**Folding crop-spraying drone: product brief**

**Who and why**
- For contractors who spray small, wet or steep fields where a tractor can't go.
- They carry the drone on a trailer between fields, so it must fold.

**What it is**
- A battery-powered multirotor drone with folding arms that carries a tank and sprays crops from above.

**Targets**
- Payload: 30 kg of spray liquid, filled from either side.
- Flow: adjustable up to at least 4.5 L/min. One charge empties a full tank at that rate.
- Full thrust: at least 1.6 times the take-off weight.
- If one motor stops with a full tank, it still lands under control.
- Mass with battery, tank empty: 50 kg at most, so that two people can load it.
- Folded: stands within a 1.7 × 1.7 m trailer bed and is no higher than 1.1 m.
- One person folds and unfolds it without tools, with no more than 40 N at the hand.
- Withstands a 3 g landing on one skid with a full tank.

**Must fit**
- The fleet's battery: 51.8 V, 25 Ah, 262 × 180 × 110 mm, 9 kg, with two output leads. It is changed in the field without tools.

**Environment**
- Fertiliser and pesticide mist, dust and rain, with a hose-down every evening.

**Volume, price and maker**
- 100 a year.
- Selling price about 12,000 dollars. New tooling must earn its cost back within two years.
- The maker is a small machine shop. It can't lay up carbon fibre, and it assembles by hand at one bench.

## Design

**What has to be lifted**

The mass comes first. My budget for the dry machine is 38 kg, but adding up the pieces gives nearer 44 kg. I therefore size everything for 74 kg at take-off. The leads and hoses aren't in that sum. Eight arm leads of 1.2 m at about 0.16 kg/m weigh 1.5 kg, and the other leads and the hoses about 0.5 kg, so the check at the end counts 2 kg more.

I choose a bought outrunner rated at 4 N m, with 7.6 N m for seconds, driving an 874 mm two-blade propeller directly. I estimate 16 kg of thrust from it at 3,800 rpm, still to be tested. Four such units would need 18.5 kg each just to hover. Six hover, but if one stops and the opposite one is shut down for balance, four remain. Even with the 5 kg of two arms saved, that is 69 / 4 = 17 kg each, which is too much. With eight, the seven that remain can balance lift, tilt and yaw with none of them above 13.1 kg, so I take eight.

In hover each rotor lifts 9.25 kg, at 3,800 × √(9.25/16) = 2,890 rpm. The ideal power is 5.7 kW for all eight. At about 62% overall efficiency that becomes 9.2 kW, or 178 A at 51.8 V. Each shaft then needs about 3.4 N m against the rated 4. With one motor out the hardest-worked shaft needs 3.4 × 13.1 / 9.25 = 4.8 N m, which is above the rating but well below the peak.

The battery gives 25 Ah / 178 A = 8.4 minutes. A 5 L/min pump empties 30 litres in 6.

**Where eight arms go**

The rotors stand on a 2,400 mm circle, 918 mm apart, so the discs clear each other by 44 mm. Open, the machine spans 3.27 m and the trailer bed is 1.7 m.

I put hinges on a 565 mm radius, with 635 mm from hinge to rotor. Folding sideways fails because neighbouring hinges are only 432 mm apart, so each arm would lie across the next. Folding upward puts the arm ends near 1.5 m, over the height limit. Folding down like an umbrella works if the body stands high enough, so the arm axes are 780 mm above the ground.

The hanging rotors are only about 450 to 550 mm apart, so the propellers must fold too. Each blade swings on its own bolt and lies along the arm under a rubber band.

**A hinge that thrust closes**

The fold pivot lies 33 mm below the tube axis. Thrust then turns the arm upward and presses the two hinge faces together. At 16 kg the moment is 157 N × 0.635 m = 100 N m. Over about 60 mm between pivot and contact, that is 1.7 kN. The latch on top carries the arm's weight only when its rotor doesn't lift it, so an open latch doesn't drop an arm in flight as long as its rotor lifts more than about 2 kg.

The arm weighs on the hinge with 12 N m. Disc springs add about 3 N m of friction to steady it. At 0.6 m the hand feels 15 / 0.6 = 25 N, so I need no counterbalance or motor. The friction won't hold a raised arm, though. If it is let go it falls onto its heel, with some 8 J by estimate. The outer hinge half is therefore 7075 and the inner one 6061, both milled. Such a fall can also break a finger, so each arm must get a bought damper that slows it only on the way down, to be tested by dropping an arm. I allow 0.1 kg for each, 0.8 kg in all. Its force, its stroke and mounts that clear the latch, the rubber band and the hose have still to be worked out.

The tubes are bought carbon fibre, cut and drilled by their maker: 40 × 36 mm outside the hinge and 40 × 34 mm inside. At the outer saddle of its root clamp the inner tube carries 157 N × 1.0 m = 157 N m over a section modulus of 3,003 mm³, which gives 52 MPa.

Two plates sandwich the root clamps, the upper of 3 mm phenolic laminate and the lower of 5 mm aluminium. Their mid-planes are 52 mm apart, so each takes 3.0 kN, through two 5 mm dowels. Both sheets are bought flat and cut on the shop's own mill, so the shop has no carbon to lay up.

**What deserves a mould**

At 100 machines a year, most metal pieces are milled, turned, sawn or laser-cut. The price aim allows tooling only for pieces needed by the hundred, or for shapes that can't be cut. Blades qualify at 1,600 a year in two hands, so they are injection moulded in PA6-GF30. The root and hose seals are moulded in EPDM. The tank is rotationally moulded and the canopy vacuum formed, because both tools are cheap.

At 3,800 rpm a blade pulls with about 2.5 kN. A bronze bush spreads this over 13 × 5.8 mm of its eye, at 33 MPa. The root is 6 mm thick and runs into the aerofoil without a step. The aerofoil lies 2.5 mm above the root's middle, so the pull bends the root against the thrust. That is only 6 N m; the bending that remains, and its fatigue, have still to be worked out. A thicker root risks voids in the moulding, and 6 mm is already at the limit.

**Tank, battery and legs**

The tank hangs centrally under the battery, so emptying it doesn't shift the balance sideways. Its floor slopes to one outlet, and two raised wings carry a filler on each side. It holds about 36 litres to the brim.

The battery sits on a tray between four corner stops, under two hook-and-loop belts. It lifts 6.5 mm over the stops and slides out to the front.

The legs are 25.4 × 1.5 mm aluminium tube, tied by crossbars. A 3 g landing on one skid puts 1.09 kN on each of two legs. The front bar ties the loaded leg to the unloaded one opposite, so about half of the bending still reaches the leg's socket: 545 N × 215 mm = 117 N m. In the tube that is 117,000 / 636 = 184 MPa, against 276 at yield. The plate above the socket is the weak place. With half the moment on each side, spread over 100 mm of plate, 3 mm phenolic laminate would see 58,500 / 150 = 390 MPa, more than it bears. The lower plate is therefore 5 mm 6061 aluminium, at 58,500 / 417 = 140 MPa. It weighs about 1.3 kg more than the laminate would.

**Current and liquid through a folding joint**

Two anti-spark plugs in parallel carry 89 A each in hover and are rated at 200 A. They are also the isolators. A heavy-copper board shares the supply among eight sockets.

One power lead, one throttle pair and one hose run inside each arm. Folding through 102° about a pivot 33 mm off the axis changes their path by about 60 mm. Loose turns in the tubes take this up, and plastic rings cover the metal edges at the hinge.

The hoses enter the arm tubes through seals from below and never pass through the electronics bay. The bay is closed by seals at the canopy rim, arm roots and cable slots, with a membrane breather for the barometer.

Motors, controllers, pump, flow meter, nozzles, radar, camera and radio are bought.

**Building and mending it**

The centre body is bolted up loosely. Each inner tube slides in, two screws set its position and roll, and the clamp bolts are then tightened. Legs and tray follow, and the tank rises between the legs before the rails close in beside it. Outer arms are built complete on the bench and join at one pivot bolt. A damaged arm comes off at the same bolt once its lead, throttle pair and hose are drawn out and, when it has one, its damper is unclipped. Under the canopy, a hatch opens over the power board.

**Check against the brief**

- Payload and filling: met, with about 36 litres to the brim and a filler on each side.
- Flow and charge: the pump gives 5 L/min, adjusted by its speed. At 4.5 L/min a full tank lasts 6.7 minutes, against 8.4 of hover at 74 kg. With leads, hoses and dampers it takes off at 76.3 kg and draws 178 × (76.3/74)^1.5 = 186 A, which gives 8.1 minutes down to a flat battery. As the tank empties the draw averages 135 A, so spraying takes 15 Ah. Met by calculation, with 5 Ah left for flying out and back above a reserve of a fifth; the current is to be tested.
- Thrust: 8 × 16 / 76.3 = 1.68 by estimate, against 1.6: too close to count as met. A test must show 15.3 kg a rotor, or the motor or blade must change.
- Landing with one motor out: enough thrust by calculation, to be tested. But the hardest-worked shaft needs 5.0 N m at 76.3 kg, against the rated 4. How long the motor bears that, and how long landing takes, must be worked out.
- Mass: met at about 45.5 kg with leads and hoses, or 46.3 kg with the dampers too, against 50, though over my own budget.
- Folded size: met. With an arm hanging at 86° the farthest point is 765 mm from the centre, so the machine fits a 1.53 m circle. It is 944 mm high, against 1.1 m.
- Folding by hand: met by calculation at 25 N against 40, without tools. Safe folding is missed until a damper slows an arm that is let go.
- Landing at 3 g on one skid: met by calculation, with 184 MPa in the legs and 140 in the lower plate at their sockets, or 190 and 145 at 76.3 kg, against 276 at yield.
- Battery: fits at its nominal size with 0.5 mm of play at each stop, and changes without tools. The packs' tolerance is to be asked of the buyer. Two sensor leads, drawn up to 7 mm in its way at a front leg, must be clipped aside.
- Mist, dust, rain and hose-down: to be tested.
- Price: not costed, and no tool is yet shown to earn its cost back within two years. Both need quotes before release. Stock tube, sheet and few moulds help the price.

Some weak spots remain. A nozzle sweeps only about 15 mm above the ground as its arm swings, so folding needs flat ground. Steep fields don't offer it, so the legs must grow, within the 156 mm left under the height limit. No sensor reports an open latch. Half shut, it could drop an arm with its blades turning, and when the arm hangs it springs home on nothing. Switches at each hinge must therefore keep the motors from starting until the arm is up and its latch home, but never stop them in flight. Until then a safe start is missed: where the switches sit, how their wires reach the flight controller and how it reads them have still to be worked out. The first blades must be cut open to look for voids, and neither blade nor hinge has been load-tested. A thrown blade can kill, so both must pass a test above full load before the first flight.

The model below still has no dampers and no hinge switches, its legs are too short for slopes and its sensor leads aren't clipped aside. I'll release it only with all of this put right, the quotes in and the load tests passed.

design.py (build123d, millimetres) builds the pieces and their assembly, and ends with product, the parts list, where each made piece names the folder of its shop programs. Part 1 of 3:

FILE: design.py
"""Eight-rotor crop sprayer with umbrella-folding arms, standing folded with its blades strapped."""

import functools
import math

from build123d import *


# ---- Airframe. An arm's own frame has x outward along the tube, z up in flight and its origin on the hinge face.
ARMS = 8
AZIMUTH = [-67.5 + 360 / ARMS * k for k in range(ARMS)]
FOLDED = [98, 86, 91, 96, 96, 100, 100, 98]  # degrees below level at which each arm hangs
FOLD_MOST = 102
AXIS_Z = 780
HINGE_R = 565
ARM_L = 635
TUBE_D, TUBE_WALL, STUB_WALL = 40, 2, 3
TUBE_BORE = TUBE_D + 0.1
SHEET = 3.04

# ---- Centre body
PLATE_T, LOWER_T, PLATE_FLAT, PLATE_CORNER = 3, 5, 212, 216
ROOT_W, ROOT_H, ROOT_T, ROOT_GAP, ROOT_BOLT, ROOT_WEB = 60, 24, 10, 1, 25, 3
ROOT_R = (115, 195)
ROOT_HALF = (ROOT_R[1] - ROOT_R[0]) / 2
ROOT_DOWEL, DOWEL_Y, DOWEL_SEAT, DOWEL_HOLE = (5, 55), 25.5, 5.03, 5.1
STUB_START, LOCATOR_HOLE = 105, 4.1
DECK_LOW, DECK_HIGH = AXIS_Z - ROOT_H, AXIS_Z + ROOT_H
BELLY = DECK_LOW - LOWER_T
LEAD_SLOT_R, LEAD_SLOT = 176, (56, 22)
LEAD_X, THIN_D, THIN_WAYS = 5, 4, [(15, 4), (15, -4), (22, 0)]
HATCH_D, DECK_HOLE_R, DECK_HOLE_D = 172, 78, 24
CLIP_SCREW, CLIP_H, LEAD_Z, LEAD_D = (-16.5, -140), 11, 792, 8
HOSE_SLOT_R, HOSE_SLOT, HOSE_SPIGOT, HOSE_SEAL = sum(ROOT_R) / 2, (34, 10), (37, 13), (46, 22)
RIM_LIP, RIM_BULB, BREATHER_X, BREATHER_D = (5.5, 1), 4.5, 176, 16
ARM_LEAD_D, PAIR_D, PAIR_Z, HOSE_D = 12, 2.5, 10, 6
CANOPY_FLAT, CANOPY_CORNER, CANOPY_WALL, CANOPY_DRAFT = 218, 222, 2, 3
CANOPY_RIM, CANOPY_H, DOME_R, CANOPY_EDGE, CROWN = 752, 123, 550, 8, 3
NOTCH_W = 50
CANOPY_SCREW_Z, BLOCK_R, BLOCK_BACK, BLOCK_H, BLOCK_W = 772, 202, 196, 22, 12
BLOCK_THREAD = (8.5, 9.5)
DIAGONALS = (45, 135, 225, 315)
SEAL_D, SEAL_BORE, SEAL_T, SEAL_NECK, SEAL_SQUEEZE = 62, 38.4, 6, 5, 0.7
BOARD_D, BOARD_T, SPACER_R, STANDOFF_L, SOCKET_R = 160, 3, 68, 30, 52
BOARD_TOP = DECK_HIGH - STANDOFF_L
SPACER_H = BOARD_TOP - BOARD_T - DECK_LOW
TERMINAL_AT, TERMINAL_W, TERMINAL_H, LUG_T, LUG_L = (14, 9.5), 18, 13, 2, 28
PIN_ROWS, PIN_PITCH, PIN_HOLE = 6, 2.54, 1.6  # of each terminal
SOCKET_PIN, SOCKET_PITCH, SOCKET_END = 3.8, 10.9, 34  # XT90
MODULE_PAD_Y, PUMP_PAD_Y, RIBBON_Y, THROTTLE_AT = 46, 62, -36, (70, 16.5)
MANIFOLD_D, MANIFOLD_H, MANIFOLD_PORT, MANIFOLD_SCREW = 70, 14, 48, 22
MODULE_R = 155
MAST_R, MAST_D, MAST_L, MAST_FOOT, MAST_SEAT, MAST_CLAMP_T = 260, 6.35, 110, 56, 12, 10
MAST_HOLE = 6.5

# ---- Folding joint
SLEEVE_D, SLEEVE_L, SLEEVE_FLAT, TUBE_STOP = 46, 60, 22, 6
BLEND = 6.5
EAR_L, EAR_T, EAR_OUT, PINCH_Y, SLIT = 14, 12, 35, 30, 1.5
SAW_D, SAW_Y = 80, 50
RIVET_X, RIVET_D, RIVET_HOLE = 45, 4, 4.1
PIVOT_Z, PIVOT_D, BUSH_D, BUSH_L, BUSH_FLANGE = -33, 6, 8, 8, 1.5
LUG_W, LUG_TOP, LUG_FRONT, FORK_BACK, FORK_FRONT = 24, -26, 12, 16, 10
FORK_TOP, FORK_BOTTOM = PIVOT_Z + FORK_FRONT, PIVOT_Z - FORK_FRONT
FORK_BLEND = 3
FORK_GAP = LUG_W + 2 * BUSH_FLANGE + 0.6
THRUST_D, THRUST_L, THRUST_Y, THRUST_FLANGE = 10, 10, LUG_W / 2 + BUSH_FLANGE, 1
DISC_D, DISC_STACK, PIVOT_WASHER = 12.5, 4.4, 1
PIVOT_SHOULDER, PIVOT_THREAD = 50, 9.5  # ISO 7379
HEEL_R, HEEL_X = 2, -5
HEEL_Z = PIVOT_Z + (-SLEEVE_D / 2 - PIVOT_Z - HEEL_R + HEEL_X * math.sin(math.radians(FOLD_MOST))) / math.cos(math.radians(FOLD_MOST))
FLANGE_T, FLANGE_TOP, PAD_W, PAD_L = 3, 31, 22, 26
LIP_T, LIP_TOP, RIB_W, RIB_TOP, RIB_L = 6, 37, 16, 28, 24
GUARD_D, GUARD_BORE, GUARD_COLLAR, GUARD_NOSE = 30, 24, 1.5, 2.5
LINER_D = 34
LATCH_X, LATCH_Z, LATCH_W, LATCH_PLAY, LATCH_LIFT, LATCH_PIN = -8, 36.5, 12, 0.4, 20, 4
PIN_SEAT, TOOTH_PLAY = 3.98, 0.1
SPRING_X, SPRING_D, SPRING_WIRE, SPRING_POCKET, SPRING_LOW, SPRING_HIGH, SPRING_FREE = -19, 8, 1.1, 8.5, 22, 39, 21

# ---- Power unit, in the arm's frame moved out to the rotor axis
CASE_IN, CASE_OUT, CASE_W_IN, CASE_W_OUT, CASE_CORNER = -82, 52, 76, 96, 12
CASE_LOW, CASE_HIGH, CASE_FLOOR = 22, 46, 2.5
LID_SCREWS = [(x, s * y) for x, y in ((43, 38.5), (-73, 30)) for s in (-1, 1)]
SADDLE_IN, SADDLE_W, SADDLE_GAP = -38, 50, 0.75
CAP_SCREWS = [(x, y) for x in (-24, 24) for y in (-25.5, 25.5)]
CAP_SHOULDER, CAP_PAD, CAP_PAD_W = -17, -27, 36
LID_THREAD, CAP_THREAD = 10.5, 14
SIDE_SCREW_X, SIDE_SCREW_Z = (0, 46), 6
LEAD_HOLE_X, LEAD_HOLE_D, HOSE_EXIT_X = 24, 22, -125
PHASE_X, PHASE_D, PHASE_PITCH, PHASE_SLOT, CONTROLLER_T, WINDING_Z = -38, 4.5, 6, (20, 7), 9, 13
MOTOR_D, MOTOR_H, MOTOR_PCD, HUB_PCD, PILOT_D = 104, 44, 50, 23, 10
MOTOR_Z = CASE_HIGH + SHEET
HUB_Z = MOTOR_Z + MOTOR_H
HUB_T, HUB_W, BLADE_Y, WASHER_D, WASHER_T = 12.5, 30, 29, 25, 1
ROOT_D, ROOT_THICK, ROOT_L, ROOT_END = 32, 6, 18, 15.5
BLADE_PIN, PIN_SUNK, BLADE_BUSH = 10, 1.5, 13
WAVE_GAP = 1.4
HUB_H = HUB_T + ROOT_THICK + 2 * WASHER_T + WAVE_GAP
BLADE_Z = HUB_T + WASHER_T + ROOT_THICK / 2
TOE_IN = 2.5  # stowed blades lean toward each other until their roots meet the hub's block
HUB_BLOCK = BLADE_Y - ROOT_D / 2 / math.cos(math.radians(TOE_IN)) - HUB_W / 2 * math.tan(math.radians(TOE_IN))
BLADE_LAND = 0.9
BLADE_RISE = 2.5  # the aerofoil lies above the root's middle, so that its pull bends the root against the thrust
# Blade stations: span from the bolt, leading edge, trailing edge, pitch angle, thickness above and below the chord; in the shank also land at the edges, and rise
SHANK = [(ROOT_L, ROOT_D / 2, -ROOT_D / 2, 0, ROOT_THICK / 2, ROOT_THICK / 2, ROOT_THICK, 0), (34, 18, -19.5, 5, 3, 2.9, 5.5, 0.6), (60, 23, -29, 14, 3.4, 2.4, 2.8, 1.4),
         (95, 28, -38, 19, 3.7, 1.5, BLADE_LAND, 2.1)]
AEROFOIL = [(145, 27, -35, 16, 3.4, 0.9), (200, 24, -30, 13, 3.1, 0.8), (270, 20, -26, 10.5, 2.6, 0.7), (335, 15.5, -21.5, 9, 2.1, 0.7), (385, 11.5, -16.5, 8, 1.6, 0.6), (408, 7.5, -11.5, 7, 1.2, 0.6)]
BLADE = SHANK + [(*row, BLADE_LAND, BLADE_RISE) for row in AEROFOIL]
STRAP_STATION, STRAP_W, STRAP_T = 5, 12, 1.2

# ---- Nozzle rod
FOOT_D, FOOT_T, FOOT_SPIGOT, FOOT_SCREW = 38.1, 3, 18, 14.5
ROD_D, ROD_WALL, ROD_L = 12.7, 1, 150
BOOT_D, BOOT_GRIP, BOOT_R, ROD_SAG = 20, 16, 150, 6
BOOT_BOLT, BOOT_HOLE = 7, 3.1
VALVE_Z, FORK_Z, JET_ANGLE, JET_REACH = -162, -190, 60, 16

# ---- Landing gear
LEG_D, LEG_WALL, BAR_D, BAR_WALL = 25.4, 1.5, 19.05, 1.5
SKID_L, FOAM_L, FOAM_D, FOAM_WALL = 1020, 220, 40, 8
LEG_TOP, LEG_FOOT = Vector(130.6, 104.3, BELLY), Vector(345, 215, FOAM_D / 2)
LEG_WAY = (LEG_FOOT - LEG_TOP).normalized()
LEG_LEAN = math.degrees(math.acos(-LEG_WAY.Z))
SKID_LEAN = math.degrees(math.asin(LEG_WAY.Y))
SOCKET_HEAD_D, SOCKET_HEAD, SOCKET_D, SOCKET_L, SOCKET_FLOOR, SOCKET_BOLT, SOCKET_FLAT, SOCKET_PCD = 47, 21, 33, 58, 24, 45, 15.5, 28
SOCKET_TOP, SOCKET_STEP, SOCKET_TAPER = 9, 7 - SOCKET_BOLT, 10
TEE_FLOOR, TEE_REACH, TEE_L, TEE_D, TEE_PINCH = 18, 62, 70, 35, (22, 52)
TEE_EAR, TEE_SLIT, TEE_RISE = 13, 34, 2.5
LEG_L = (LEG_FOOT - LEG_TOP).length - SOCKET_FLOOR - TEE_FLOOR
CLAMP_L, CLAMP_WALL, CLAMP_EAR, CLAMP_REACH, CLAMP_TIP = 18, 3.8, 5, 28, 8
CLAMP_PLAY, CLAMP_PINCH, FORK_ROOT, STOP_PIN = 0.1, 8, 15.8, (4, 32)
TONGUE_T, TONGUE_PLAY, TONGUE_TIP, TONGUE_L, COLLAR_L, SPIGOT_L = 6, 0.2, 7, 15, 4, 24
TONGUE_HOLE, SPIGOT_BORE, BOLT_HOLE, POST_THREAD, SOCKET_THREAD = 5.2, 11, 4.2, 8.5, 8.5
FRONT_BAR_Z, REAR_BAR_Z, BRACE_Z, BRACE_X = 255, 225, 347, 150
HANGER_T, HANGER_REACH, HANGER_DROP, HANGER_FOOT, HANGER_PINCH, HANGER_Y = 16, 27, 40, 6, 17.5, 90
TRAY_Z, TRAY_W, TRAY_L, TRAY_PIN_Z, POST_D, POST_FOOT = 572, 330, 264, 598, 14.287, 11
TRAY_TOP = TRAY_Z + SHEET
GRIP_PAD, GRIP_PAD_Y = (250, 16, 3), 80
STOP_REACH, STOP_W, STOP_H, STOP_PLAY, STOP_SCREW, STOP_RELIEF = 30, 9, 9, 0.5, 22, 5

# ---- Tank: height, half width, half depth and corner cut of sump, shoulder and top
TANK = [(180, 70, 56, 24, 18), (405, 207, 190, 48, 36), (568, 172, 122, 36, 27)]
WING = [(130, 536), (196, 582), (228, 625), (340, 605), (354, 572), (190, 416), (130, 416)]
WING_HALF, TANK_WALL = 66, 3
RECESS = [(-103, 488), (103, 488), (114, 620), (-114, 620)]
RECESS_Y = 104
CHANNEL_W, CHANNEL_ENDS, CHANNEL_DEPTH = 36, (-150, 45), 3
INSERT_D, INSERT_FLANGE, INSERT_Z, INSERT_PITCH = 8, 2, 346, (64, 50)
INSERT_HOLE, INSERT_WELD, INSERT_L, MOUNT_HOLE, MOUNT_WELD = 14, 20, 12, 22, 38
NECK_D, NECK_BORE, NECK_FLANGE, NECK_H, NECK_PITCH = 72, 60, 82, 21, 3
LID_D, LID_H, LID_DEPTH, LID_RELIEF, GASKET_T, FLUTES = 88, 19, 15, 5, 3, 18
NECK_RELIEF, VENT_D = (3, 8), 4
BOSS_D, BOSS_H, OUTLET_D = 44, 14, 16

# ---- Battery and sensors
BATTERY = (262, 180, 110)
BELT_X, BELT_W, BELT_T = 45, 28, 1.5
SHROUD_X, SHROUD_D, SHROUD_L = 10, 12, 14
RADAR, CAMERA = (74, 70, 20), (92, 38, 32)
SENSOR_X, CAMERA_DROP = 20, 35

CORE = {3: 2.5, 4: 3.3, 5: 4.2, 6: 5}
PITCH = {3: 0.5, 4: 0.7, 5: 0.8, 6: 1}
CLEAR = {3: 3.4, 4: 4.5, 5: 5.5, 6: 6.6}
X, Y, Z = Vector(1, 0, 0), Vector(0, 1, 0), Vector(0, 0, 1)
UP = (Align.CENTER, Align.CENTER, Align.MIN)
DOWN = (Align.CENTER, Align.CENTER, Align.MAX)
SIDES = (-1, 1)
CORNERS = [(sx, sy) for sx in SIDES for sy in SIDES]


def sin(a):
    return math.sin(math.radians(a))


def cos(a):
    return math.cos(math.radians(a))


def tan(a):
    return math.tan(math.radians(a))


def polar(r, a):
    return (r * cos(a), r * sin(a))


def square_on(pcd):
    return [polar(pcd / 2, a) for a in DIAGONALS]


def frame(at, z, x=None):
    return Plane(origin=at, z_dir=z, x_dir=x).location


def point(place, *p):
    return (place * Pos(*p)).position


def way(place, v):
    return point(place, *v) - place.position


def rod(at, along, d, length, mode=Mode.ADD):
    with Locations(frame(at, along)):
        Cylinder(d / 2, length, align=UP, mode=mode)


def hole(at, along, d, depth):
    rod(at, along, d, depth, Mode.SUBTRACT)


def tapped(at, along, d, depth):
    """A blind thread with the tap drill's run-out under it."""
    hole(at, along, d, depth)
    hole(at, along, CORE[d], depth + 2 * PITCH[d])


def block(xs, ys, zs, mode=Mode.ADD):
    with Locations((min(xs), min(ys), min(zs))):
        Box(*(abs(b - a) for a, b in (xs, ys, zs)), align=Align.MIN, mode=mode)


def patch(us, vs, mode=Mode.ADD):
    with Locations((min(us), min(vs))):
        Rectangle(abs(us[1] - us[0]), abs(vs[1] - vs[0]), align=Align.MIN, mode=mode)


def outline(points, mode=Mode.ADD):
    area = sum(a[0] * b[1] - a[1] * b[0] for a, b in zip(points, [*points[1:], points[0]]))
    Polygon(*(points if area > 0 else points[::-1]), align=None, mode=mode)


def near(sketch, *points):
    return [sketch.vertices().sort_by_distance((*p, 0))[0] for p in points]


def inside_corners(sketch):
    """The corners of a sketch in which a cutter leaves its radius."""
    face, found = sketch.faces()[0], []
    for v in face.outer_wire().vertices():
        a, b = [(e.tangent_at(0) if (e @ 0 - Vector(v)).length < 1e-4 else -e.tangent_at(1)) for e in face.outer_wire().edges() if min((e @ t - Vector(v)).length for t in (0, 1)) < 1e-4]
        if a.get_angle(b) < 172 and not face.is_inside(Vector(v) + (a + b).normalized() * 0.05):
            found.append(v)
    return found


def turned(points):
    """A solid of revolution about z from (radius, height) corners."""
    with BuildSketch(Plane.XZ) as half:
        outline(points)
    revolve(half.sketch, Axis.Z)


def sixteen_sides(flat, corner):
    """An octagon with its corners cut square to the arms."""
    half = (flat - corner * cos(22.5)) / sin(22.5)
    return [(corner * cos(a) - s * half * sin(a), corner * sin(a) + s * half * cos(a)) for a in AZIMUTH for s in SIDES]


# ================================================================ Places
RADIAL = [Rot(0, 0, a) for a in AZIMUTH]
STUB = [r * Pos(HINGE_R, 0, AXIS_Z) for r in RADIAL]
ARM = [s * Pos(0, 0, PIVOT_Z) * Rot(0, a, 0) * Pos(0, 0, -PIVOT_Z) for s, a in zip(STUB, FOLDED)]
UNIT = [a * Pos(ARM_L, 0, 0) for a in ARM]
MOTOR = [u * Pos(0, 0, MOTOR_Z) for u in UNIT]
HUB = [u * Pos(0, 0, HUB_Z) for u in UNIT]
BLADES = [[h * Pos(0, s * BLADE_Y, BLADE_Z) * Rot(0, 0, 180 + s * TOE_IN) for s in SIDES] for h in HUB]
BOOT_Z = CAP_PAD - FOOT_T - FOOT_SPIGOT
BOOT_END = Pos(BOOT_R * (1 - cos(ROD_SAG)), 0, -BOOT_R * sin(ROD_SAG)) * Rot(0, -ROD_SAG, 0)
BOOT_BOLTS = [Pos(0, 0, BOOT_BOLT), BOOT_END * Pos(0, 0, -BOOT_BOLT)]
LANCE = [u * Pos(0, 0, BOOT_Z) * BOOT_END for u in UNIT]
JETS = [Pos(0, 0, FORK_Z) * Rot(0, 180 + s * JET_ANGLE, 0) * Pos(0, 0, JET_REACH) for s in SIDES]
BARB = Pos(-15, 0, VALVE_Z) * Rot(0, -28, 0)
COUPLER = Pos(-74, 0, -84) * Rot(0, -37, 0)
ROOTS = [r * Pos(x, 0, AXIS_Z) for r in RADIAL for x in ROOT_R]
DOWELS = [r * Pos(HOSE_SLOT_R, s * DOWEL_Y, DECK_LOW - PLATE_T) for r in RADIAL for s in SIDES]
ENDS = [Pos(), Rot(0, 0, 180)]  # front and rear
TERMINALS = [Pos(sx * TERMINAL_AT[0], sy * TERMINAL_AT[1], BOARD_TOP) * Rot(0, 0, 90 * sy) for sx, sy in CORNERS]
MAST = RADIAL[0] * Pos(MAST_R, 0, AXIS_Z)
CANOPY_SEAT = [Rot(0, 0, a) * Pos(CANOPY_FLAT - (CANOPY_SCREW_Z - CANOPY_RIM) * tan(CANOPY_DRAFT), 0, CANOPY_SCREW_Z) * Rot(0, 90 - CANOPY_DRAFT, 0) for a in DIAGONALS]


def mirrored(v, sx, sy):
    return Vector(v.X * sx, v.Y * sy, v.Z)


def on_leg(sx, sy, z):
    return mirrored(LEG_TOP + LEG_WAY * ((z - LEG_TOP.Z) / LEG_WAY.Z), sx, sy)


def across(axis, toward):
    return (toward - axis * toward.dot(axis)).normalized()


def leg_clamp(sx, sy, pin_z, toward):
    """A clamp on a leg, its ears turned toward a bar, its bolt at the given height."""
    up = -mirrored(LEG_WAY, sx, sy)
    ears = across(up, toward)
    return frame(on_leg(sx, sy, pin_z - CLAMP_REACH * ears.Z), up, ears)


def pin_of(clamp):
    return point(clamp, CLAMP_REACH, 0, 0)


def strut(a, b):
    """A tube between two clamps: its frame at the first bolt, and its cut length."""
    return frame(pin_of(a), pin_of(b) - pin_of(a), way(a, Y)), (pin_of(b) - pin_of(a)).length - 2 * (TONGUE_L + COLLAR_L)


SUMP, SHOULDER = TANK[0], TANK[1]
FLANK = Vector(SHOULDER[0] - SUMP[0], 0, SUMP[1] - SHOULDER[1]).normalized()
BREAST = Vector(0, SHOULDER[0] - SUMP[0], SUMP[2] - SHOULDER[2]).normalized()
RAIL_Z = LEG_TOP.Z + LEG_WAY.Z * (HANGER_REACH + INSERT_FLANGE - (LEG_TOP - Vector(SHOULDER[1], 0, SHOULDER[0])).dot(FLANK)) / LEG_WAY.dot(FLANK)
LEGS = [frame(mirrored(LEG_TOP, *c), -mirrored(LEG_WAY, *c), across(mirrored(LEG_WAY, *c), Z)) for c in CORNERS]
SOCKET_FACE = Rot(0, LEG_LEAN, 0)
TEES = [frame(mirrored(LEG_FOOT, sx, sy), Vector(-sx * LEG_WAY.X, 0, -LEG_WAY.Z), Y * -sy) for sx, sy in CORNERS]
TEE_LEG = Rot(0, SKID_LEAN, 0)
SKIDS = [frame((s * LEG_FOOT.X, 0, LEG_FOOT.Z), Y, way(TEES[s + 1], Y)) for s in SIDES]
TRAY_CLAMPS = [leg_clamp(*c, TRAY_PIN_Z, -Z) for c in CORNERS]
RAIL_CLAMPS = [leg_clamp(sx, sy, RAIL_Z, Y * -sy) for sx, sy in CORNERS]
FRONT_CLAMPS = [leg_clamp(s, -1, FRONT_BAR_Z, X * -s) for s in SIDES]
REAR_CLAMPS = [leg_clamp(s, 1, REAR_BAR_Z, X * -s) for s in SIDES]
BRACE_CLAMPS = [leg_clamp(s, 1, BRACE_Z, X * -s) for s in SIDES]
BAR_CLAMPS = [frame((s * BRACE_X, pin_of(REAR_CLAMPS[0]).Y, REAR_BAR_Z), X, Vector(0, -LEG_WAY.Y, -LEG_WAY.Z)) for s in SIDES]
LEG_CLAMPS = TRAY_CLAMPS + RAIL_CLAMPS + FRONT_CLAMPS + REAR_CLAMPS + BRACE_CLAMPS
STOP_PINS = [(c[0].position - LEGS[0].position).length + (CLAMP_L + STOP_PIN[0]) / 2 for c in (TRAY_CLAMPS, RAIL_CLAMPS)]  # down the leg, under the clamps of tray and tank
STRUTS = [strut(*RAIL_CLAMPS[:2]), strut(*RAIL_CLAMPS[2:]), strut(*FRONT_CLAMPS), strut(*REAR_CLAMPS), *map(strut, BRACE_CLAMPS, BAR_CLAMPS)]
RAIL_L, FRONT_BAR_L, REAR_BAR_L, BRACE_L = (STRUTS[i][1] for i in (0, 2, 3, 4))
TUBE_START = Pos(0, 0, TONGUE_L + COLLAR_L)
TUBE_ENDS = [e for f, length in STRUTS for e in (f, f * Pos(0, 0, length + 2 * (TONGUE_L + COLLAR_L)) * Rot(180, 0, 0))]
POSTS = [frame((pin_of(c).X, pin_of(c).Y, TRAY_TOP), Z, way(c, Y)) for c in TRAY_CLAMPS]
TANK_HANGERS = [frame((on_leg(sx, 1, RAIL_Z).X, sy * HANGER_Y, RAIL_Z), Y * -sx, mirrored(FLANK, sx, 1)) for sx, sy in CORNERS]
SENSOR_HANGERS = [frame((s * SENSOR_X, pin_of(FRONT_CLAMPS[0]).Y, FRONT_BAR_Z), -X, Y) for s in SIDES]
HANGERS = TANK_HANGERS + SENSOR_HANGERS
SENSORS = frame((0, pin_of(FRONT_CLAMPS[0]).Y - HANGER_REACH, FRONT_BAR_Z), -Y, X)
RADAR_Y = 26
BREAST_Y = SUMP[2] + (INSERT_Z - SUMP[0]) * -BREAST.Z / BREAST.Y
BREASTS = [frame((0, s * BREAST_Y, INSERT_Z), mirrored(BREAST, 1, s), X * -s) for s in SIDES]
MOUNTS = [h * Pos(-HANGER_REACH - INSERT_FLANGE, -HANGER_DROP, 0) * Rot(0, 90, 0) for h in TANK_HANGERS]
INSERTS = [b * Pos(sx * INSERT_PITCH[0] / 2, sy * INSERT_PITCH[1] / 2) for b in BREASTS for sx, sy in CORNERS]
PUMP = BREASTS[1] * Pos(0, 0, INSERT_FLANGE)
PUMP_AXIS, PUMP_PORT = 32, (42, -48)
NECKS = [frame((s * (WING[2][0] + WING[3][0]) / 2, 0, (WING[2][1] + WING[3][1]) / 2), (s * (WING[2][1] - WING[3][1]), 0, WING[3][0] - WING[2][0]), Y) for s in SIDES]
OUTLET = Pos(0, 0, SUMP[0] - BOSS_H)
PACK = Pos(0, 0, TRAY_TOP + GRIP_PAD[2])
STOP_CORNER = (BATTERY[0] / 2 + STOP_PLAY, BATTERY[1] / 2 + STOP_PLAY)
STOPS = [Pos(sx * STOP_CORNER[0], sy * STOP_CORNER[1], TRAY_TOP) * Rot(0, 0, math.degrees(math.atan2(sy, sx)) - 45) for sx, sy in CORNERS]
STOP_SCREWS = [(STOP_W / 2, -STOP_SCREW), (-STOP_SCREW, STOP_W / 2)]
MAIN_PLUGS = [Pos(s * 20, s * 205, 613) * Rot(0, -3 * s, 0) for s in SIDES]
PACK_PLUGS = [Pos(68, s * 206, 462) * Rot(0, 15, 0) for s in SIDES]
PLUG_CAPS = [Pos(80, s * 206, 384) * Rot(0, -25, 0) for s in SIDES]
DECK = Pos(0, 0, DECK_HIGH + PLATE_T)
POWER_MODULE, BUS_HUB, RADIO, RECEIVER = (DECK * Rot(0, 0, a) * Pos(MODULE_R, 0, 0) for a in (45, -45, 180, 135))


# ================================================================ Centre body
def plate_holes(lower):
    """Screw holes of a centre plate: x, y, diameter."""
    holes = [(*tuple(point(r, 0, s * ROOT_BOLT, 0))[:2], CLEAR[4]) for r in ROOTS for s in SIDES]
    holes += [(*polar(ROOT_R[0], a), CLEAR[4]) for a in AZIMUTH] + [(p.position.X, p.position.Y, DOWEL_HOLE) for p in DOWELS]
    if lower:
        holes += [(*tuple(point(leg * SOCKET_FACE, *p, 0))[:2], CLEAR[4]) for leg in LEGS for p in square_on(SOCKET_PCD)]
        holes += [(*polar(BLOCK_R, a), CLEAR[4]) for a in DIAGONALS] + [(s * MANIFOLD_SCREW, 0, CLEAR[4]) for s in SIDES]
        holes += [(*polar(SPACER_R, a), CLEAR[3]) for a in DIAGONALS] + [(BREATHER_X, 0, CLEAR[4])]
    else:
        holes += [(s * CLIP_SCREW[0], s * CLIP_SCREW[1], CLEAR[4]) for s in SIDES]
    return holes


def plate_plan(tongues, grow=0):
    with BuildSketch() as plan:
        outline(sixteen_sides(PLATE_FLAT + grow, PLATE_CORNER + grow))
        fillet(plan.vertices(), 12 + grow)
        if tongues:  # they close the canopy's notches under the seals
            with PolarLocations(PLATE_CORNER, ARMS, AZIMUTH[0]):
                Rectangle(2 * (CANOPY_CORNER - PLATE_CORNER - 0.3), NOTCH_W - 2)
            fillet(inside_corners(plan.sketch_local), 3.3)
    return plan.sketch


def centre_plate(lower):
    with BuildPart() as plate:
        with BuildSketch():
            add(plate_plan(lower))
            with Locations((0, -LEAD_SLOT_R), (0, LEAD_SLOT_R)):
                SlotOverall(*LEAD_SLOT, mode=Mode.SUBTRACT)
            if lower:
                with PolarLocations(HOSE_SLOT_R, ARMS, AZIMUTH[0]):
                    SlotOverall(*HOSE_SPIGOT, mode=Mode.SUBTRACT)
            else:
                Circle(HATCH_D / 2, mode=Mode.SUBTRACT)
            for x, y, d in plate_holes(lower):
                with Locations((x, y)):
                    Circle(d / 2, mode=Mode.SUBTRACT)
        extrude(amount=LOWER_T if lower else PLATE_T)
        if lower:  # pockets for the lead grommets and the manifold's nuts, which suit a 3 mm panel
            with BuildSketch(Plane.XY.offset(PLATE_T)):
                with Locations((0, -LEAD_SLOT_R), (0, LEAD_SLOT_R)):
                    SlotOverall(LEAD_SLOT[0] + 4, LEAD_SLOT[1] + 4)
                with Locations((-MANIFOLD_SCREW, 0), (MANIFOLD_SCREW, 0)):
                    Circle(9)
            extrude(amount=LOWER_T - PLATE_T, mode=Mode.SUBTRACT)
    return plate.part


def make_lower_plate():
    return centre_plate(True)


def make_upper_plate():
    return centre_plate(False)


def make_deck_hatch():
    # Carries the flight controller and lifts off the power board and its plugs
    with BuildPart() as hatch:
        with BuildSketch():
            Circle(HATCH_D / 2 - 1)
            with Locations((0, -DECK_HOLE_R), (0, DECK_HOLE_R)):
                Circle(DECK_HOLE_D / 2, mode=Mode.SUBTRACT)
            with PolarLocations(SPACER_R, 4, DIAGONALS[0]):
                Circle(CLEAR[3] / 2, mode=Mode.SUBTRACT)
        extrude(amount=PLATE_T)
    return hatch.part


def make_root_clamp():
    # Two halves and four through bolts squeeze a stub; the webs turn its 160 N m into 3.1 kN along each plate, which two dowels through plates and halves take in shear.
    # A screw through the inner saddle of each half enters the stub's wall and sets its roll and its radius
    with BuildPart() as half:
        with BuildSketch(mode=Mode.PRIVATE) as window:
            RectangleRounded(2 * ROOT_HALF - ROOT_T, ROOT_W - 2 * ROOT_WEB, 6.5)
            with GridLocations(0, 2 * DOWEL_Y, 1, 2):
                Circle(ROOT_W / 2 - DOWEL_Y, mode=Mode.SUBTRACT)
            fillet([v for v in window.vertices() if abs(v.X) < ROOT_T and abs(v.Y) > DOWEL_Y + 1], 6.5)
        with BuildSketch(Plane.XY.offset(ROOT_GAP / 2)):
            Rectangle(2 * ROOT_HALF + ROOT_T, ROOT_W)
            add(window.sketch, mode=Mode.SUBTRACT)
            with GridLocations(2 * ROOT_HALF, 2 * ROOT_BOLT, 2, 2):
                Circle(CLEAR[4] / 2, mode=Mode.SUBTRACT)
            with GridLocations(0, 2 * DOWEL_Y, 1, 2):
                Circle(DOWEL_SEAT / 2, mode=Mode.SUBTRACT)
        extrude(amount=ROOT_H - ROOT_GAP / 2)
        hole((-ROOT_HALF - ROOT_T, 0, 0), X, TUBE_D, 2 * (ROOT_HALF + ROOT_T))
        hole((-ROOT_HALF, 0, ROOT_H), -Z, 4, ROOT_H / 2)
    return half.part


def make_root_seal():
    # Squeezed between stub, canopy and lower plate; it keeps out spray
    r, neck, foot = SEAL_BORE / 2, NOTCH_W / 2 + SEAL_SQUEEZE, ROOT_H + SEAL_SQUEEZE
    with BuildPart() as seal:
        turned([(r, 0), (SEAL_D / 2, 0), (SEAL_D / 2, SEAL_T - 3), (NOTCH_W / 2, SEAL_T), (r, SEAL_T)])
        with BuildSketch():
            Circle(neck)
            patch((0, neck), (-neck, neck))
            patch((foot, neck), (-neck, neck), Mode.SUBTRACT)
            Circle(r, mode=Mode.SUBTRACT)
        extrude(amount=-SEAL_NECK)
    return seal.part


def make_rim_seal():
    # Stuck under the lower plate's edge; its bulb closes the gap to the canopy from one root seal to the next
    with BuildPart() as seal:
        with BuildSketch():
            add(plate_plan(False, RIM_BULB))
            add(plate_plan(False, -RIM_LIP[0]), mode=Mode.SUBTRACT)
        extrude(amount=-RIM_LIP[1])
        with BuildSketch():
            add(plate_plan(False, RIM_BULB))
            add(plate_plan(True), mode=Mode.SUBTRACT)
        extrude(amount=LOWER_T - SEAL_SQUEEZE)
    return seal.part


def make_hose_seal():
    # Squeezed between lower plate and stub round both their slots: the hose never enters the electronics bay, and the stub drains to the outside
    with BuildPart() as seal:
        for size, start, height, mode in ((HOSE_SEAL, 0, ROOT_H / 2, Mode.ADD), (HOSE_SPIGOT, 0, -LOWER_T, Mode.ADD), (HOSE_SLOT, -LOWER_T, ROOT_H, Mode.SUBTRACT)):
            with BuildSketch(Plane.XY.offset(start)):
                SlotOverall(*size)
            extrude(amount=height, mode=mode)
        hole((-HOSE_SEAL[0], 0, ROOT_H), X, TUBE_D - 2 * SEAL_SQUEEZE, 2 * HOSE_SEAL[0])
    return seal.part


def make_stub_plug():
    # Split; it shuts the stub's inner end and grips lead and throttle pair, so that folding does not work their plugs
    r = TUBE_D / 2 - STUB_WALL + 1
    with BuildPart() as plug:
        turned([(ARM_LEAD_D / 2, -2), (r + 1.5, -2), (r + 1.5, 0), (r, 0), (r, 5), (r - 2, 7), (ARM_LEAD_D / 2, 7)])
        hole((-PAIR_Z, 0, -2), Z, PAIR_D, 9)
    return plug.part


def make_bay_breather():
    # Lets air to the barometer and keeps water out
    with BuildPart() as patch_vent:
        Cylinder(BREATHER_D / 2, 0.5, align=DOWN)
    return patch_vent.part


def make_lead_clip():
    # Grips both battery leads, so that a pull on the plug does not reach the board
    with BuildPart() as clip:
        with BuildSketch(Plane.XZ):
            patch((CLIP_SCREW[0] - 5, -LEAD_D), (0, -CLIP_H))
            with Locations((0, LEAD_Z - DECK_HIGH)):
                SlotOverall(2 * LEAD_X + LEAD_D + 5, LEAD_D + 5)
                SlotOverall(2 * LEAD_X + LEAD_D, LEAD_D, mode=Mode.SUBTRACT)
        extrude(amount=5, both=True)
        hole((CLIP_SCREW[0], 0, 0), -Z, CLEAR[4], CLIP_H)
    return clip.part


def make_lead_grommet():
    # Fills a slot in a centre plate and closes on each cable
    with BuildPart() as grommet:
        for grow, start, height in ((3, -1.2, 1.2), (0, 0, PLATE_T), (1.2, PLATE_T, 1.2)):
            with BuildSketch(Plane.XY.offset(start)):
                SlotOverall(LEAD_SLOT[0] + grow, LEAD_SLOT[1] + grow)
            extrude(amount=height)
        for p, d in [*(((s * LEAD_X, 0), LEAD_D) for s in SIDES), *((p, THIN_D) for p in THIN_WAYS)]:
            hole((*p, -PLATE_T), Z, d, 3 * PLATE_T)
    return grommet.part


def canopy_form(inset, below=0):
    """The canopy's solid form, inset from its outside and carried on below the rim."""
    side = inset / cos(CANOPY_DRAFT) - below * tan(CANOPY_DRAFT)
    with BuildPart() as form:
        with BuildSketch(Plane.XY.offset(-below)) as plan:
            outline(sixteen_sides(CANOPY_FLAT - side, CANOPY_CORNER - side))
        extrude(amount=CANOPY_H + below, taper=CANOPY_DRAFT)
        fillet([e for e in form.edges() if abs((e @ 1 - e @ 0).Z) > 1], 12 - inset)
        with Locations(Pos(0, 0, CANOPY_H - DOME_R) * Rot(90, 0, 0) * Rot(0, 0, -90)):
            Sphere(DOME_R - inset, mode=Mode.INTERSECT)
        fillet(form.faces().sort_by(Axis.Z)[-1].edges(), CANOPY_EDGE - inset)
        split(bisect_by=Plane.XY.offset(CANOPY_H - CROWN - inset), keep=Keep.BOTTOM)
        fillet(form.faces().sort_by(Axis.Z)[-1].edges(), DOME_R / 3 - inset)
    return form.part


def make_canopy():
    outside, inside = canopy_form(0), canopy_form(CANOPY_WALL, 5)
    with BuildPart() as canopy:
        add(outside)
        add(inside, mode=Mode.SUBTRACT)
        for a in AZIMUTH:
            with BuildSketch(Plane.YZ.rotated((0, 0, a)).offset(CANOPY_CORNER - 12)):
                with Locations((0, AXIS_Z - CANOPY_RIM - NOTCH_W / 2)):
                    SlotCenterToCenter(NOTCH_W, NOTCH_W, rotation=90)
            extrude(amount=20, mode=Mode.SUBTRACT)
        for seat in CANOPY_SEAT:
            hole(point(seat, 0, 0, 1) - Z * CANOPY_RIM, way(seat, -Z), CLEAR[4], 5)
    return canopy.part


BLOCK_SEAT = Pos(-BLOCK_R, 0, -DECK_LOW) * Rot(0, 0, -DIAGONALS[0]) * CANOPY_SEAT[0] * Pos(0, 0, -CANOPY_WALL)


def make_canopy_block():
    # Takes one of the canopy's edge screws
    nose = [BLOCK_SEAT.position.X + (BLOCK_SEAT.position.Z - z) * tan(CANOPY_DRAFT) for z in (0, BLOCK_H)]
    with BuildPart() as post:
        with BuildSketch(Plane.XZ):
            outline([(BLOCK_BACK - BLOCK_R, 0), (nose[0], 0), (nose[1], BLOCK_H), (BLOCK_BACK - BLOCK_R, BLOCK_H)])
        extrude(amount=BLOCK_W / 2, both=True)
        tapped((0, 0, 0), Z, 4, BLOCK_THREAD[0])
        tapped(BLOCK_SEAT.position, way(BLOCK_SEAT, -Z), 4, BLOCK_THREAD[1])
    return post.part


def make_power_board():
    # Planes of heavy copper share the supply among the arms and gather their throttle lines; it is lacquered against spray after soldering
    with BuildPart() as board:
        with BuildSketch():
            Circle(BOARD_D / 2)
            with PolarLocations(SPACER_R, 4, DIAGONALS[0]):
                Circle(1.6, mode=Mode.SUBTRACT)
            with PolarLocations(SOCKET_R, ARMS, AZIMUTH[0]), GridLocations(0, SOCKET_PITCH, 1, 2):
                Circle(SOCKET_PIN / 2, mode=Mode.SUBTRACT)
            with GridLocations(2 * TERMINAL_AT[0], 2 * TERMINAL_AT[1], 2, 2), GridLocations(PIN_PITCH, PIN_PITCH, PIN_ROWS, PIN_ROWS):
                Circle(PIN_HOLE / 2, mode=Mode.SUBTRACT)
        extrude(amount=BOARD_T)
    return board.part


def make_power_terminal():
    # Soldered through all planes by 36 pins, which are left out
    with BuildPart() as terminal:
        Box(TERMINAL_W, TERMINAL_W, TERMINAL_H, align=UP)
        hole((0, 0, TERMINAL_H), -Z, 6, 11.5)
    return terminal.part


def make_cable_lug():
    # Crimped on its battery lead
    axis = LEAD_Z - BOARD_TOP - TERMINAL_H
    with BuildPart() as lug:
        with BuildSketch():
            with Locations((6, 0)):
                SlotOverall(25, 13)
            Circle(CLEAR[6] / 2, mode=Mode.SUBTRACT)
        extrude(amount=LUG_T)
        rod((LUG_L / 2, 0, axis), X, LEAD_D + 1, LUG_L / 2)
    return lug.part


def make_board_spacer():
    with BuildPart() as spacer:
        Cylinder(4, SPACER_H, align=UP)
        Hole(CLEAR[3] / 2)
    return spacer.part


def make_standoff():
    with BuildPart() as standoff:
        with BuildSketch():
            RegularPolygon(2.75, 6, major_radius=False)
        extrude(amount=STANDOFF_L)
        hole((0, 0, 0), Z, 3, 10)
        hole((0, 0, STANDOFF_L), -Z, 3, 10)
    return standoff.part


def make_arm_socket():
    # XT90 socket with its plug in it, keyed on the minus side
    with BuildPart() as socket:
        with BuildSketch(Plane.YZ.offset(-4)):
            outline([(-10.5, 0), (10.5, 0), (10.5, 11), (-7.5, 11), (-10.5, 7)])
        extrude(amount=SOCKET_END + 4)
        block((24, 25), (-11, 11), (10, 12), Mode.SUBTRACT)
    return socket.part


def make_manifold():
    # One 8 mm inlet and eight 6 mm push-in outlets
    with BuildPart() as manifold:
        Cylinder(MANIFOLD_D / 2, MANIFOLD_H, align=DOWN)
        for a, d in [*((a, 6) for a in AZIMUTH), (90, 8)]:
            rod((0, 0, -MANIFOLD_H / 2), (*polar(1, a), 0), d + 4, MANIFOLD_PORT)
        for s in SIDES:
            hole((s * MANIFOLD_SCREW, 0, 0), -Z, CLEAR[4], MANIFOLD_H)
            hole((s * MANIFOLD_SCREW, 0, -MANIFOLD_H), Z, 8.5, 2)
    return manifold.part


def make_anchor_nut():
    # Bonded on the lower plate, so that the manifold comes off from below; closed at its top
    with BuildPart() as nut:
        turned([(2, 0), (8, 0), (8, 1), (3.5, 1), (3.5, 8), (0, 8), (0, 7), (2, 7)])
    return nut.part


def module(length, width, height):
    """A cased module on its foam tape, with a row of sockets in each long side."""
    with BuildPart() as case:
        Box(length - 4, width - 4, 2, align=UP)
        with BuildSketch(Plane.XY.offset(2)):
            RectangleRounded(length, width, 4)
        extrude(amount=height - 2)
        chamfer(case.edges().group_by(Axis.Z)[-1], 1.5)
        with Locations(*[(s * length / 2, y * width / 3.4, 9) for s in SIDES for y in (-1, 0, 1)]):
            Box(2, 9, 5, mode=Mode.SUBTRACT)
    return case.part


def make_radio():
    case = module(58, 70, 22)
    with BuildPart() as radio:
        add(case)
        with Locations((0, 0, 22)):
            Box(36, 36, 6, align=UP)
            Cylinder(16.5, 6, align=UP, mode=Mode.SUBTRACT)
            Cylinder(6, 6, align=UP)
            with PolarLocations(11, 7):
                Box(12, 1.2, 5, align=UP)
        for s in SIDES:
            rod((-18, s * 35, 12), Y * s, 8, 50)
    return radio.part


def make_mast_clamp():
    with BuildPart() as clamp:
        with BuildSketch(Plane.YZ) as face:
            Circle(TUBE_D / 2 + 4)
            outline([(-20, 10), (20, 10), (17, 30), (5, 46), (5, MAST_FOOT), (-5, MAST_FOOT), (-5, 46), (-17, 30)])
            patch((-EAR_T / 2, EAR_T / 2), (-20, -EAR_OUT))
            fillet(inside_corners(face.sketch_local), 2.6)
            with BuildSketch(mode=Mode.PRIVATE) as window:
                outline([(-15, 25), (15, 25), (0, 43)])
                fillet(window.vertices(), 2.6)
            add(window.sketch, mode=Mode.SUBTRACT)
            Circle(TUBE_BORE / 2, mode=Mode.SUBTRACT)
            patch((-SLIT / 2, SLIT / 2), (0, -EAR_OUT), Mode.SUBTRACT)
        extrude(amount=MAST_CLAMP_T / 2, both=True)
        hole((0, 0, MAST_FOOT), -Z, MAST_HOLE, MAST_SEAT)
        hole((0, 0, -PINCH_Y), Y, CLEAR[4], EAR_T)
        hole((0, 0, -PINCH_Y), -Y, 4, EAR_T)
    return clamp.part


def make_mast():
    with BuildPart() as mast:
        Cylinder(MAST_D / 2, MAST_L, align=UP)
    return mast.part


def make_antenna():
    with BuildPart() as puck:
        Cylinder(30, 18, align=UP)
        fillet(puck.edges().filter_by(GeomType.CIRCLE), 7)
        Cylinder(6, 6, align=DOWN)
        hole((0, 0, -6), Z, MAST_HOLE, 14)
    return puck.part


# ================================================================ Arms
def tube(d, wall, start, end):
    with BuildSketch(Plane.XY.offset(start)) as ring:
        Circle(d / 2)
        Circle(d / 2 - wall, mode=Mode.SUBTRACT)
    extrude(ring.sketch, end - start)


def arm_tube(start, end, wall, rivet_x):
    # The tube maker cuts, slots and drills the carbon tubes to this drawing, in one clamping; they are listed as bought
    rod((start, 0, 0), X, TUBE_D, end - start)
    hole((start, 0, 0), X, TUBE_D - 2 * wall, end - start)
    hole((rivet_x, 0, -TUBE_D), Z, RIVET_HOLE, 2 * TUBE_D)


def tube_slot(x, size, side):
    with BuildSketch() as slot:
        with Locations((x, 0)):
            SlotOverall(*size)
    extrude(slot.sketch, side * TUBE_D, mode=Mode.SUBTRACT)


def make_stub():
    with BuildPart() as stub:
        arm_tube(STUB_START - HINGE_R, -TUBE_STOP - GUARD_COLLAR, STUB_WALL, -RIVET_X)
        hole((ROOT_R[0] - HINGE_R, 0, -TUBE_D), Z, LOCATOR_HOLE, 2 * TUBE_D)
        tube_slot(HOSE_SLOT_R - HINGE_R, HOSE_SLOT, -1)  # hose entry
    return stub.part


def make_arm_tube():
    with BuildPart() as arm:
        arm_tube(TUBE_STOP + GUARD_COLLAR, ARM_L + CASE_OUT, TUBE_WALL, RIVET_X)
        tube_slot(ARM_L + HOSE_EXIT_X, (22, 9), -1)
        tube_slot(ARM_L + LEAD_HOLE_X - 1, (LEAD_HOLE_D + 4, LEAD_HOLE_D), 1)  # lead exit
        for x in SIDE_SCREW_X:
            hole((ARM_L + x, -TUBE_D, SIDE_SCREW_Z), Y, BOLT_HOLE, 2 * TUBE_D)
    return arm.part


def sleeve_section(*ribs, ear=False):
    """A hinge sleeve seen along the tube, with ribs given as (width, height) above or below the axis."""
    with BuildSketch(Plane.YZ) as section:
        Circle(SLEEVE_D / 2)
        Rectangle(2 * SLEEVE_D, 2 * SLEEVE_FLAT, mode=Mode.INTERSECT)
        patch((0, EAR_OUT), (-EAR_T / 2, EAR_T / 2))
        for width, height in ribs:
            patch((-width / 2, width / 2), (0, height))
        fillet(inside_corners(section.sketch_local), BLEND)
        if not ear:
            patch((SLEEVE_D / 2, EAR_OUT + 1), (-EAR_OUT, EAR_OUT), Mode.SUBTRACT)
    return section.sketch


def stretch(section, start, end):
    extrude(section.moved(Pos(start, 0, 0)), abs(end - start), dir=X * math.copysign(1, end - start))


def pinch_x(side):
    return side * (SLEEVE_L - EAR_L / 2)


def sleeve_bores(side, throat):
    """The seat for the tube, its slit, pinch screw and rivets, on the given side of the hinge face."""
    hole((side * TUBE_STOP, 0, 0), X * side, TUBE_BORE, SLEEVE_L)
    with Locations(frame((side * SLEEVE_L, 0, 0), X * -side)):
        Cone(TUBE_BORE / 2 + 0.5, TUBE_BORE / 2 - 0.5, 1, align=UP, mode=Mode.SUBTRACT)
    hole((0, 0, 0), X * side, throat, TUBE_STOP)
    hole((side * SLEEVE_L, SAW_Y, -SLIT / 2), Z, SAW_D, SLIT)
    hole((pinch_x(side), PINCH_Y, 0), Z, CLEAR[4], EAR_T)
    hole((pinch_x(side), PINCH_Y, 0), -Z, 4, EAR_T)
    hole((side * RIVET_X, 0, -SLEEVE_D), Z, RIVET_HOLE, 2 * SLEEVE_D)

def make_inner_hinge():
    half, ear = SLEEVE_D / 2, LATCH_Z - FLANGE_TOP
    with BuildPart() as hinge:
        stretch(sleeve_section(ear=True), -SLEEVE_L, EAR_L - SLEEVE_L)
        stretch(sleeve_section(), EAR_L - SLEEVE_L, -PAD_L)
        stretch(sleeve_section((PAD_W, FLANGE_TOP)), -PAD_L, -FLANGE_T)
        block((-FLANGE_T, 0), (-half, half), (-half, FLANGE_TOP))
        with BuildSketch(Plane.XZ) as fork:  # its eyes carry the thrust, the pressed sleeve and the blow of a dropped arm; they run into the joint face without a notch
            outline([(-FORK_BACK, 0), (0, 0), (0, FORK_TOP), (FORK_FRONT, FORK_TOP), (FORK_FRONT, FORK_BOTTOM), (-FORK_BACK, FORK_BOTTOM)])
            fillet(near(fork.sketch_local, (0, FORK_TOP)), FORK_BLEND)
            fillet(near(fork.sketch_local, (FORK_FRONT, FORK_TOP)), 6)
            fillet(near(fork.sketch_local, (FORK_FRONT, FORK_BOTTOM), (-FORK_BACK, FORK_BOTTOM)), FORK_FRONT)
        extrude(amount=half, both=True)
        block((-FORK_BACK - 1, FORK_FRONT + 1), (-FORK_GAP / 2, FORK_GAP / 2), (-half, FORK_BOTTOM - 1), Mode.SUBTRACT)
        block((0, FORK_FRONT), (-FORK_GAP / 2, FORK_GAP / 2), (0, -half), Mode.SUBTRACT)
        with BuildSketch(Plane.XZ):
            patch((LATCH_X - ear, LATCH_X + ear), (FLANGE_TOP, LATCH_Z))
            with Locations((LATCH_X, LATCH_Z)):
                Circle(ear)
        extrude(amount=PAD_W / 2, both=True)
        gap = (LATCH_W + LATCH_PLAY) / 2
        block((-PAD_L, 0), (-gap, gap), (FLANGE_TOP, LATCH_Z + 2 * ear), Mode.SUBTRACT)
        sleeve_bores(-1, GUARD_D)
        hole((0, -half, PIVOT_Z), Y, THRUST_D, SLEEVE_D)
        hole((LATCH_X, -half, LATCH_Z), Y, PIN_SEAT, SLEEVE_D)
        hole((SPRING_X, 0, SPRING_LOW), Z, SPRING_POCKET, FLANGE_TOP - SPRING_LOW)
    return hinge.part


def make_outer_hinge():
    half, back, front = SLEEVE_D / 2, HEEL_X - HEEL_R, LUG_FRONT
    with BuildPart() as hinge:
        stretch(sleeve_section(ear=True), SLEEVE_L - EAR_L, SLEEVE_L)
        stretch(sleeve_section(), RIB_L, SLEEVE_L - EAR_L)
        stretch(sleeve_section((RIB_W, RIB_TOP)), front, RIB_L)
        stretch(sleeve_section((RIB_W, RIB_TOP), (LUG_W, LUG_TOP)), 0, front)
        with BuildSketch(Plane.YZ):
            outline([(half, 0), (half, 24), (10, LIP_TOP), (-10, LIP_TOP), (-half, 24), (-half, 0)])
        extrude(amount=LIP_T)
        with BuildSketch(Plane.XZ) as lug:  # its heel meets the inner half at the end of the fold
            slope = 45
            tip = (back, HEEL_Z - HEEL_R / tan((90 - slope) / 2))
            knee = (front, tip[1] + (front - back) * tan(slope))
            outline([(back, LUG_TOP), (front, LUG_TOP), knee, tip])
            fillet(near(lug.sketch_local, tip), HEEL_R)
            fillet(near(lug.sketch_local, (back, LUG_TOP), knee), 3)
        extrude(amount=LUG_W / 2, both=True)
        sleeve_bores(1, LINER_D)
        hole((0, -half, PIVOT_Z), Y, BUSH_D, SLEEVE_D)
    return hinge.part


def make_guard_ring():
    # Keeps lead and hose off the metal edges; the stub traps its collar
    r, bore, collar, back = GUARD_D / 2 - 0.05, GUARD_BORE / 2, TUBE_D / 2 - 0.2, -TUBE_STOP - GUARD_COLLAR
    with BuildPart() as ring:
        turned([(bore, back), (collar, back), (collar, -TUBE_STOP), (r, -TUBE_STOP), (r, 0.5), (r - 1, GUARD_NOSE), (bore + 0.8, GUARD_NOSE), (bore, GUARD_NOSE - 0.8)])
    return ring.part


def make_arm_guard():
    # Lines the outer half's throat and takes the guard ring's nose; the arm tube traps its collar
    r, seat, bore, collar = LINER_D / 2 - 0.05, GUARD_D / 2 + 0.1, GUARD_BORE / 2, TUBE_D / 2 - 0.2
    back, floor, mouth = -TUBE_STOP - GUARD_COLLAR, -GUARD_NOSE - 0.3, -0.2
    with BuildPart() as ring:
        turned([(bore, back), (collar, back), (collar, -TUBE_STOP), (r, -TUBE_STOP), (r, mouth), (seat + 0.8, mouth), (seat, mouth - 0.8), (seat, floor), (bore + 1.2, floor), (bore, floor - 1.2)])
    return ring.part


def make_rivet(wall):
    # A blind rivet as set: it locks a tube in its sleeve and leaves the bore free for lead and hose
    r, grip = RIVET_D / 2, SLEEVE_FLAT - math.sqrt((TUBE_D / 2 - wall) ** 2 - 2.8 ** 2)
    with BuildPart() as rivet:
        turned([(0, 1.3), (2, 1.2), (4, 0.3), (4, 0), (r, 0), (r, -grip), (2.8, -grip), (2.8, -grip - 1), (1.5, -grip - 2), (0, -grip - 2)])
    return rivet.part


def make_pivot_bolt():
    # ISO 7379 shoulder screw: bushes and sleeves all bear on the ground shoulder
    r, end = PIVOT_D / 2 - 0.015, -PIVOT_SHOULDER - PIVOT_THREAD
    with BuildPart() as bolt:
        turned([(0, end), (2.5, end), (2.5, -PIVOT_SHOULDER), (r, -PIVOT_SHOULDER), (r, 0), (5, 0), (5, 4.5), (0, 4.5)])
        with BuildSketch(Plane.XY.offset(4.5)):
            RegularPolygon(1.5, 6, major_radius=False)
        extrude(amount=-2.5, mode=Mode.SUBTRACT)
    return bolt.part


def make_pivot_sleeve():
    # Pressed into one cheek up to its flange; its inner face stands proud and rubs on a bush
    r, bore, seat = THRUST_D / 2 + 0.015, PIVOT_D / 2 + 0.05, SLEEVE_D / 2 - THRUST_Y
    with BuildPart() as sleeve:
        turned([(bore, 0), (r - 0.2, 0), (r, 0.4), (r, seat), (6, seat), (6, seat + THRUST_FLANGE), (bore, seat + THRUST_FLANGE)])
    return sleeve.part


def make_pressure_sleeve():
    # Slides into the other cheek once the arm is in. The disc springs press it on its bush with 2 kN, which gives 3 N m of friction:
    # enough to steady a hanging arm. The hand carries the arm up and down, and the latch holds it level
    r, bore = THRUST_D / 2 - 0.015, PIVOT_D / 2 + 0.05
    with BuildPart() as sleeve:
        turned([(bore, 0), (r - 0.2, 0), (r, 0.4), (r, THRUST_L), (bore, THRUST_L)])
    return sleeve.part


def make_pivot_bush():
    r, bore = BUSH_D / 2 + 0.015, PIVOT_D / 2 + 0.05
    with BuildPart() as bush:
        turned([(bore, BUSH_FLANGE), (5.7, BUSH_FLANGE), (6.2, BUSH_FLANGE - 0.5), (6.2, 0), (r, 0), (r, 0.4 - BUSH_L), (r - 0.2, -BUSH_L), (bore, -BUSH_L)])
    return bush.part


def make_latch():
    # The tooth bears level with the pin, so the arm's weight cannot lift it; the tail's face ends the lift.
    # The spring presses with 22 N, so the thumb needs 5.5 N to start it and 11 N at full lift
    drop, tooth = LATCH_Z - FLANGE_TOP, LIP_T + TOOTH_PLAY
    tail = [(LATCH_X - drop * sin(LATCH_LIFT) - s * cos(LATCH_LIFT), LATCH_Z - drop * cos(LATCH_LIFT) + s * sin(LATCH_LIFT)) for s in (17, 2.5)]
    throat = [(-2, LIP_TOP + 2), (tooth, LIP_TOP + 2)]
    thumb = [(36, 38.5), (36, 54), (26, 54), (14, 46)]
    with BuildPart() as latch:
        with BuildSketch(Plane.XZ) as side:
            outline([*tail, (-6, FLANGE_TOP), (-2, FLANGE_TOP), *throat, (tooth, LIP_TOP - 3.5), (10, LIP_TOP - 3.5), (22, 38.5), *thumb, (tail[0][0], 44)])
            fillet(near(side.sketch_local, *throat), 1.7)
            fillet(near(side.sketch_local, *thumb, (22, 38.5), (tail[0][0], 44)), 4)
        extrude(amount=LATCH_W / 2, both=True)
        hole((LATCH_X, -LATCH_W, LATCH_Z), Y, LATCH_PIN + 0.1, 2 * LATCH_W)
        hole((SPRING_X, 0, SPRING_HIGH), -Z, SPRING_POCKET, 10)
    return latch.part


def make_latch_spring():
    with BuildPart() as spring:
        tube(SPRING_D, SPRING_WIRE, 0, SPRING_HIGH - SPRING_LOW)
    return spring.part


# ================================================================ Power units
def case_plan():
    with BuildSketch() as plan:
        outline([(CASE_IN, -CASE_W_IN / 2), (CASE_OUT, -CASE_W_OUT / 2), (CASE_OUT, CASE_W_OUT / 2), (CASE_IN, CASE_W_IN / 2)])
        fillet(plan.vertices(), CASE_CORNER)
    return plan.sketch


def saddle_plan(end):
    with BuildSketch() as plan:
        patch((SADDLE_IN, end), (-SADDLE_W / 2, SADDLE_W / 2))
        with Locations(*CAP_SCREWS):
            Circle(5.5)
        fillet(inside_corners(plan.sketch_local), 5)
    return plan.sketch


def make_motor_housing():
    room = [(49.5, 24), (28, 43.5), (-58, 37), (-79.5, 16)]
    with BuildPart() as housing:
        extrude(case_plan().moved(Pos(0, 0, CASE_LOW)), CASE_HIGH - CASE_LOW)
        extrude(saddle_plan(CASE_OUT).moved(Pos(0, 0, SADDLE_GAP)), CASE_LOW - SADDLE_GAP)
        hole((CASE_IN, 0, 0), X, TUBE_D, CASE_OUT - CASE_IN)
        with BuildSketch(Plane.XY.offset(CASE_LOW + CASE_FLOOR)) as pocket:  # the controller's room
            outline(room + [(x, -y) for x, y in room[::-1]])
            fillet(pocket.vertices(), 10)
        extrude(amount=CASE_HIGH, mode=Mode.SUBTRACT)
        hole((LEAD_HOLE_X, 0, 0), Z, LEAD_HOLE_D, CASE_HIGH)
        for p in LID_SCREWS:
            tapped((*p, CASE_HIGH), -Z, 4, LID_THREAD)
        for p in CAP_SCREWS:
            tapped((*p, SADDLE_GAP), Z, 4, CAP_THREAD)
        for x in SIDE_SCREW_X:
            hole((x, -SADDLE_W / 2, SIDE_SCREW_Z), Y, 4, SADDLE_W)
    return housing.part


def make_tube_cap():
    with BuildPart() as cap:
        extrude(saddle_plan(-SADDLE_IN).moved(Pos(0, 0, CAP_SHOULDER)), -SADDLE_GAP - CAP_SHOULDER)
        block((SADDLE_IN, -SADDLE_IN), (-CAP_PAD_W / 2, CAP_PAD_W / 2), (CAP_PAD, CAP_SHOULDER))
        hole((SADDLE_IN, 0, 0), X, TUBE_D, -2 * SADDLE_IN)
        for p in CAP_SCREWS:
            hole((*p, 0), -Z, CLEAR[4], -CAP_SHOULDER)
        for s in SIDES:
            hole((s * FOOT_SCREW, 0, 0), -Z, 4, -CAP_PAD)
    return cap.part


def make_housing_lid():
    with BuildPart() as lid:
        with BuildSketch():
            add(case_plan())
            with Locations(*LID_SCREWS, *square_on(MOTOR_PCD)):
                Circle(CLEAR[4] / 2, mode=Mode.SUBTRACT)
            with Locations((PHASE_X, 0)):  # for the phase wires; the lid is bedded in silicone
                SlotOverall(*PHASE_SLOT, rotation=90, mode=Mode.SUBTRACT)
        extrude(amount=SHEET)
    return lid.part


def make_phase_grommet():
    # Seals the three phase wires in the lid and keeps them off its edge
    with BuildPart() as grommet:
        for grow, height in ((4, -1.2), (0.3, SHEET + 3)):
            with BuildSketch():
                SlotOverall(PHASE_SLOT[0] + grow, PHASE_SLOT[1] + grow, rotation=90)
            extrude(amount=height)
        for i in (-1, 0, 1):
            hole((0, i * PHASE_PITCH, -SHEET), Z, PHASE_D, 4 * SHEET)
    return grommet.part
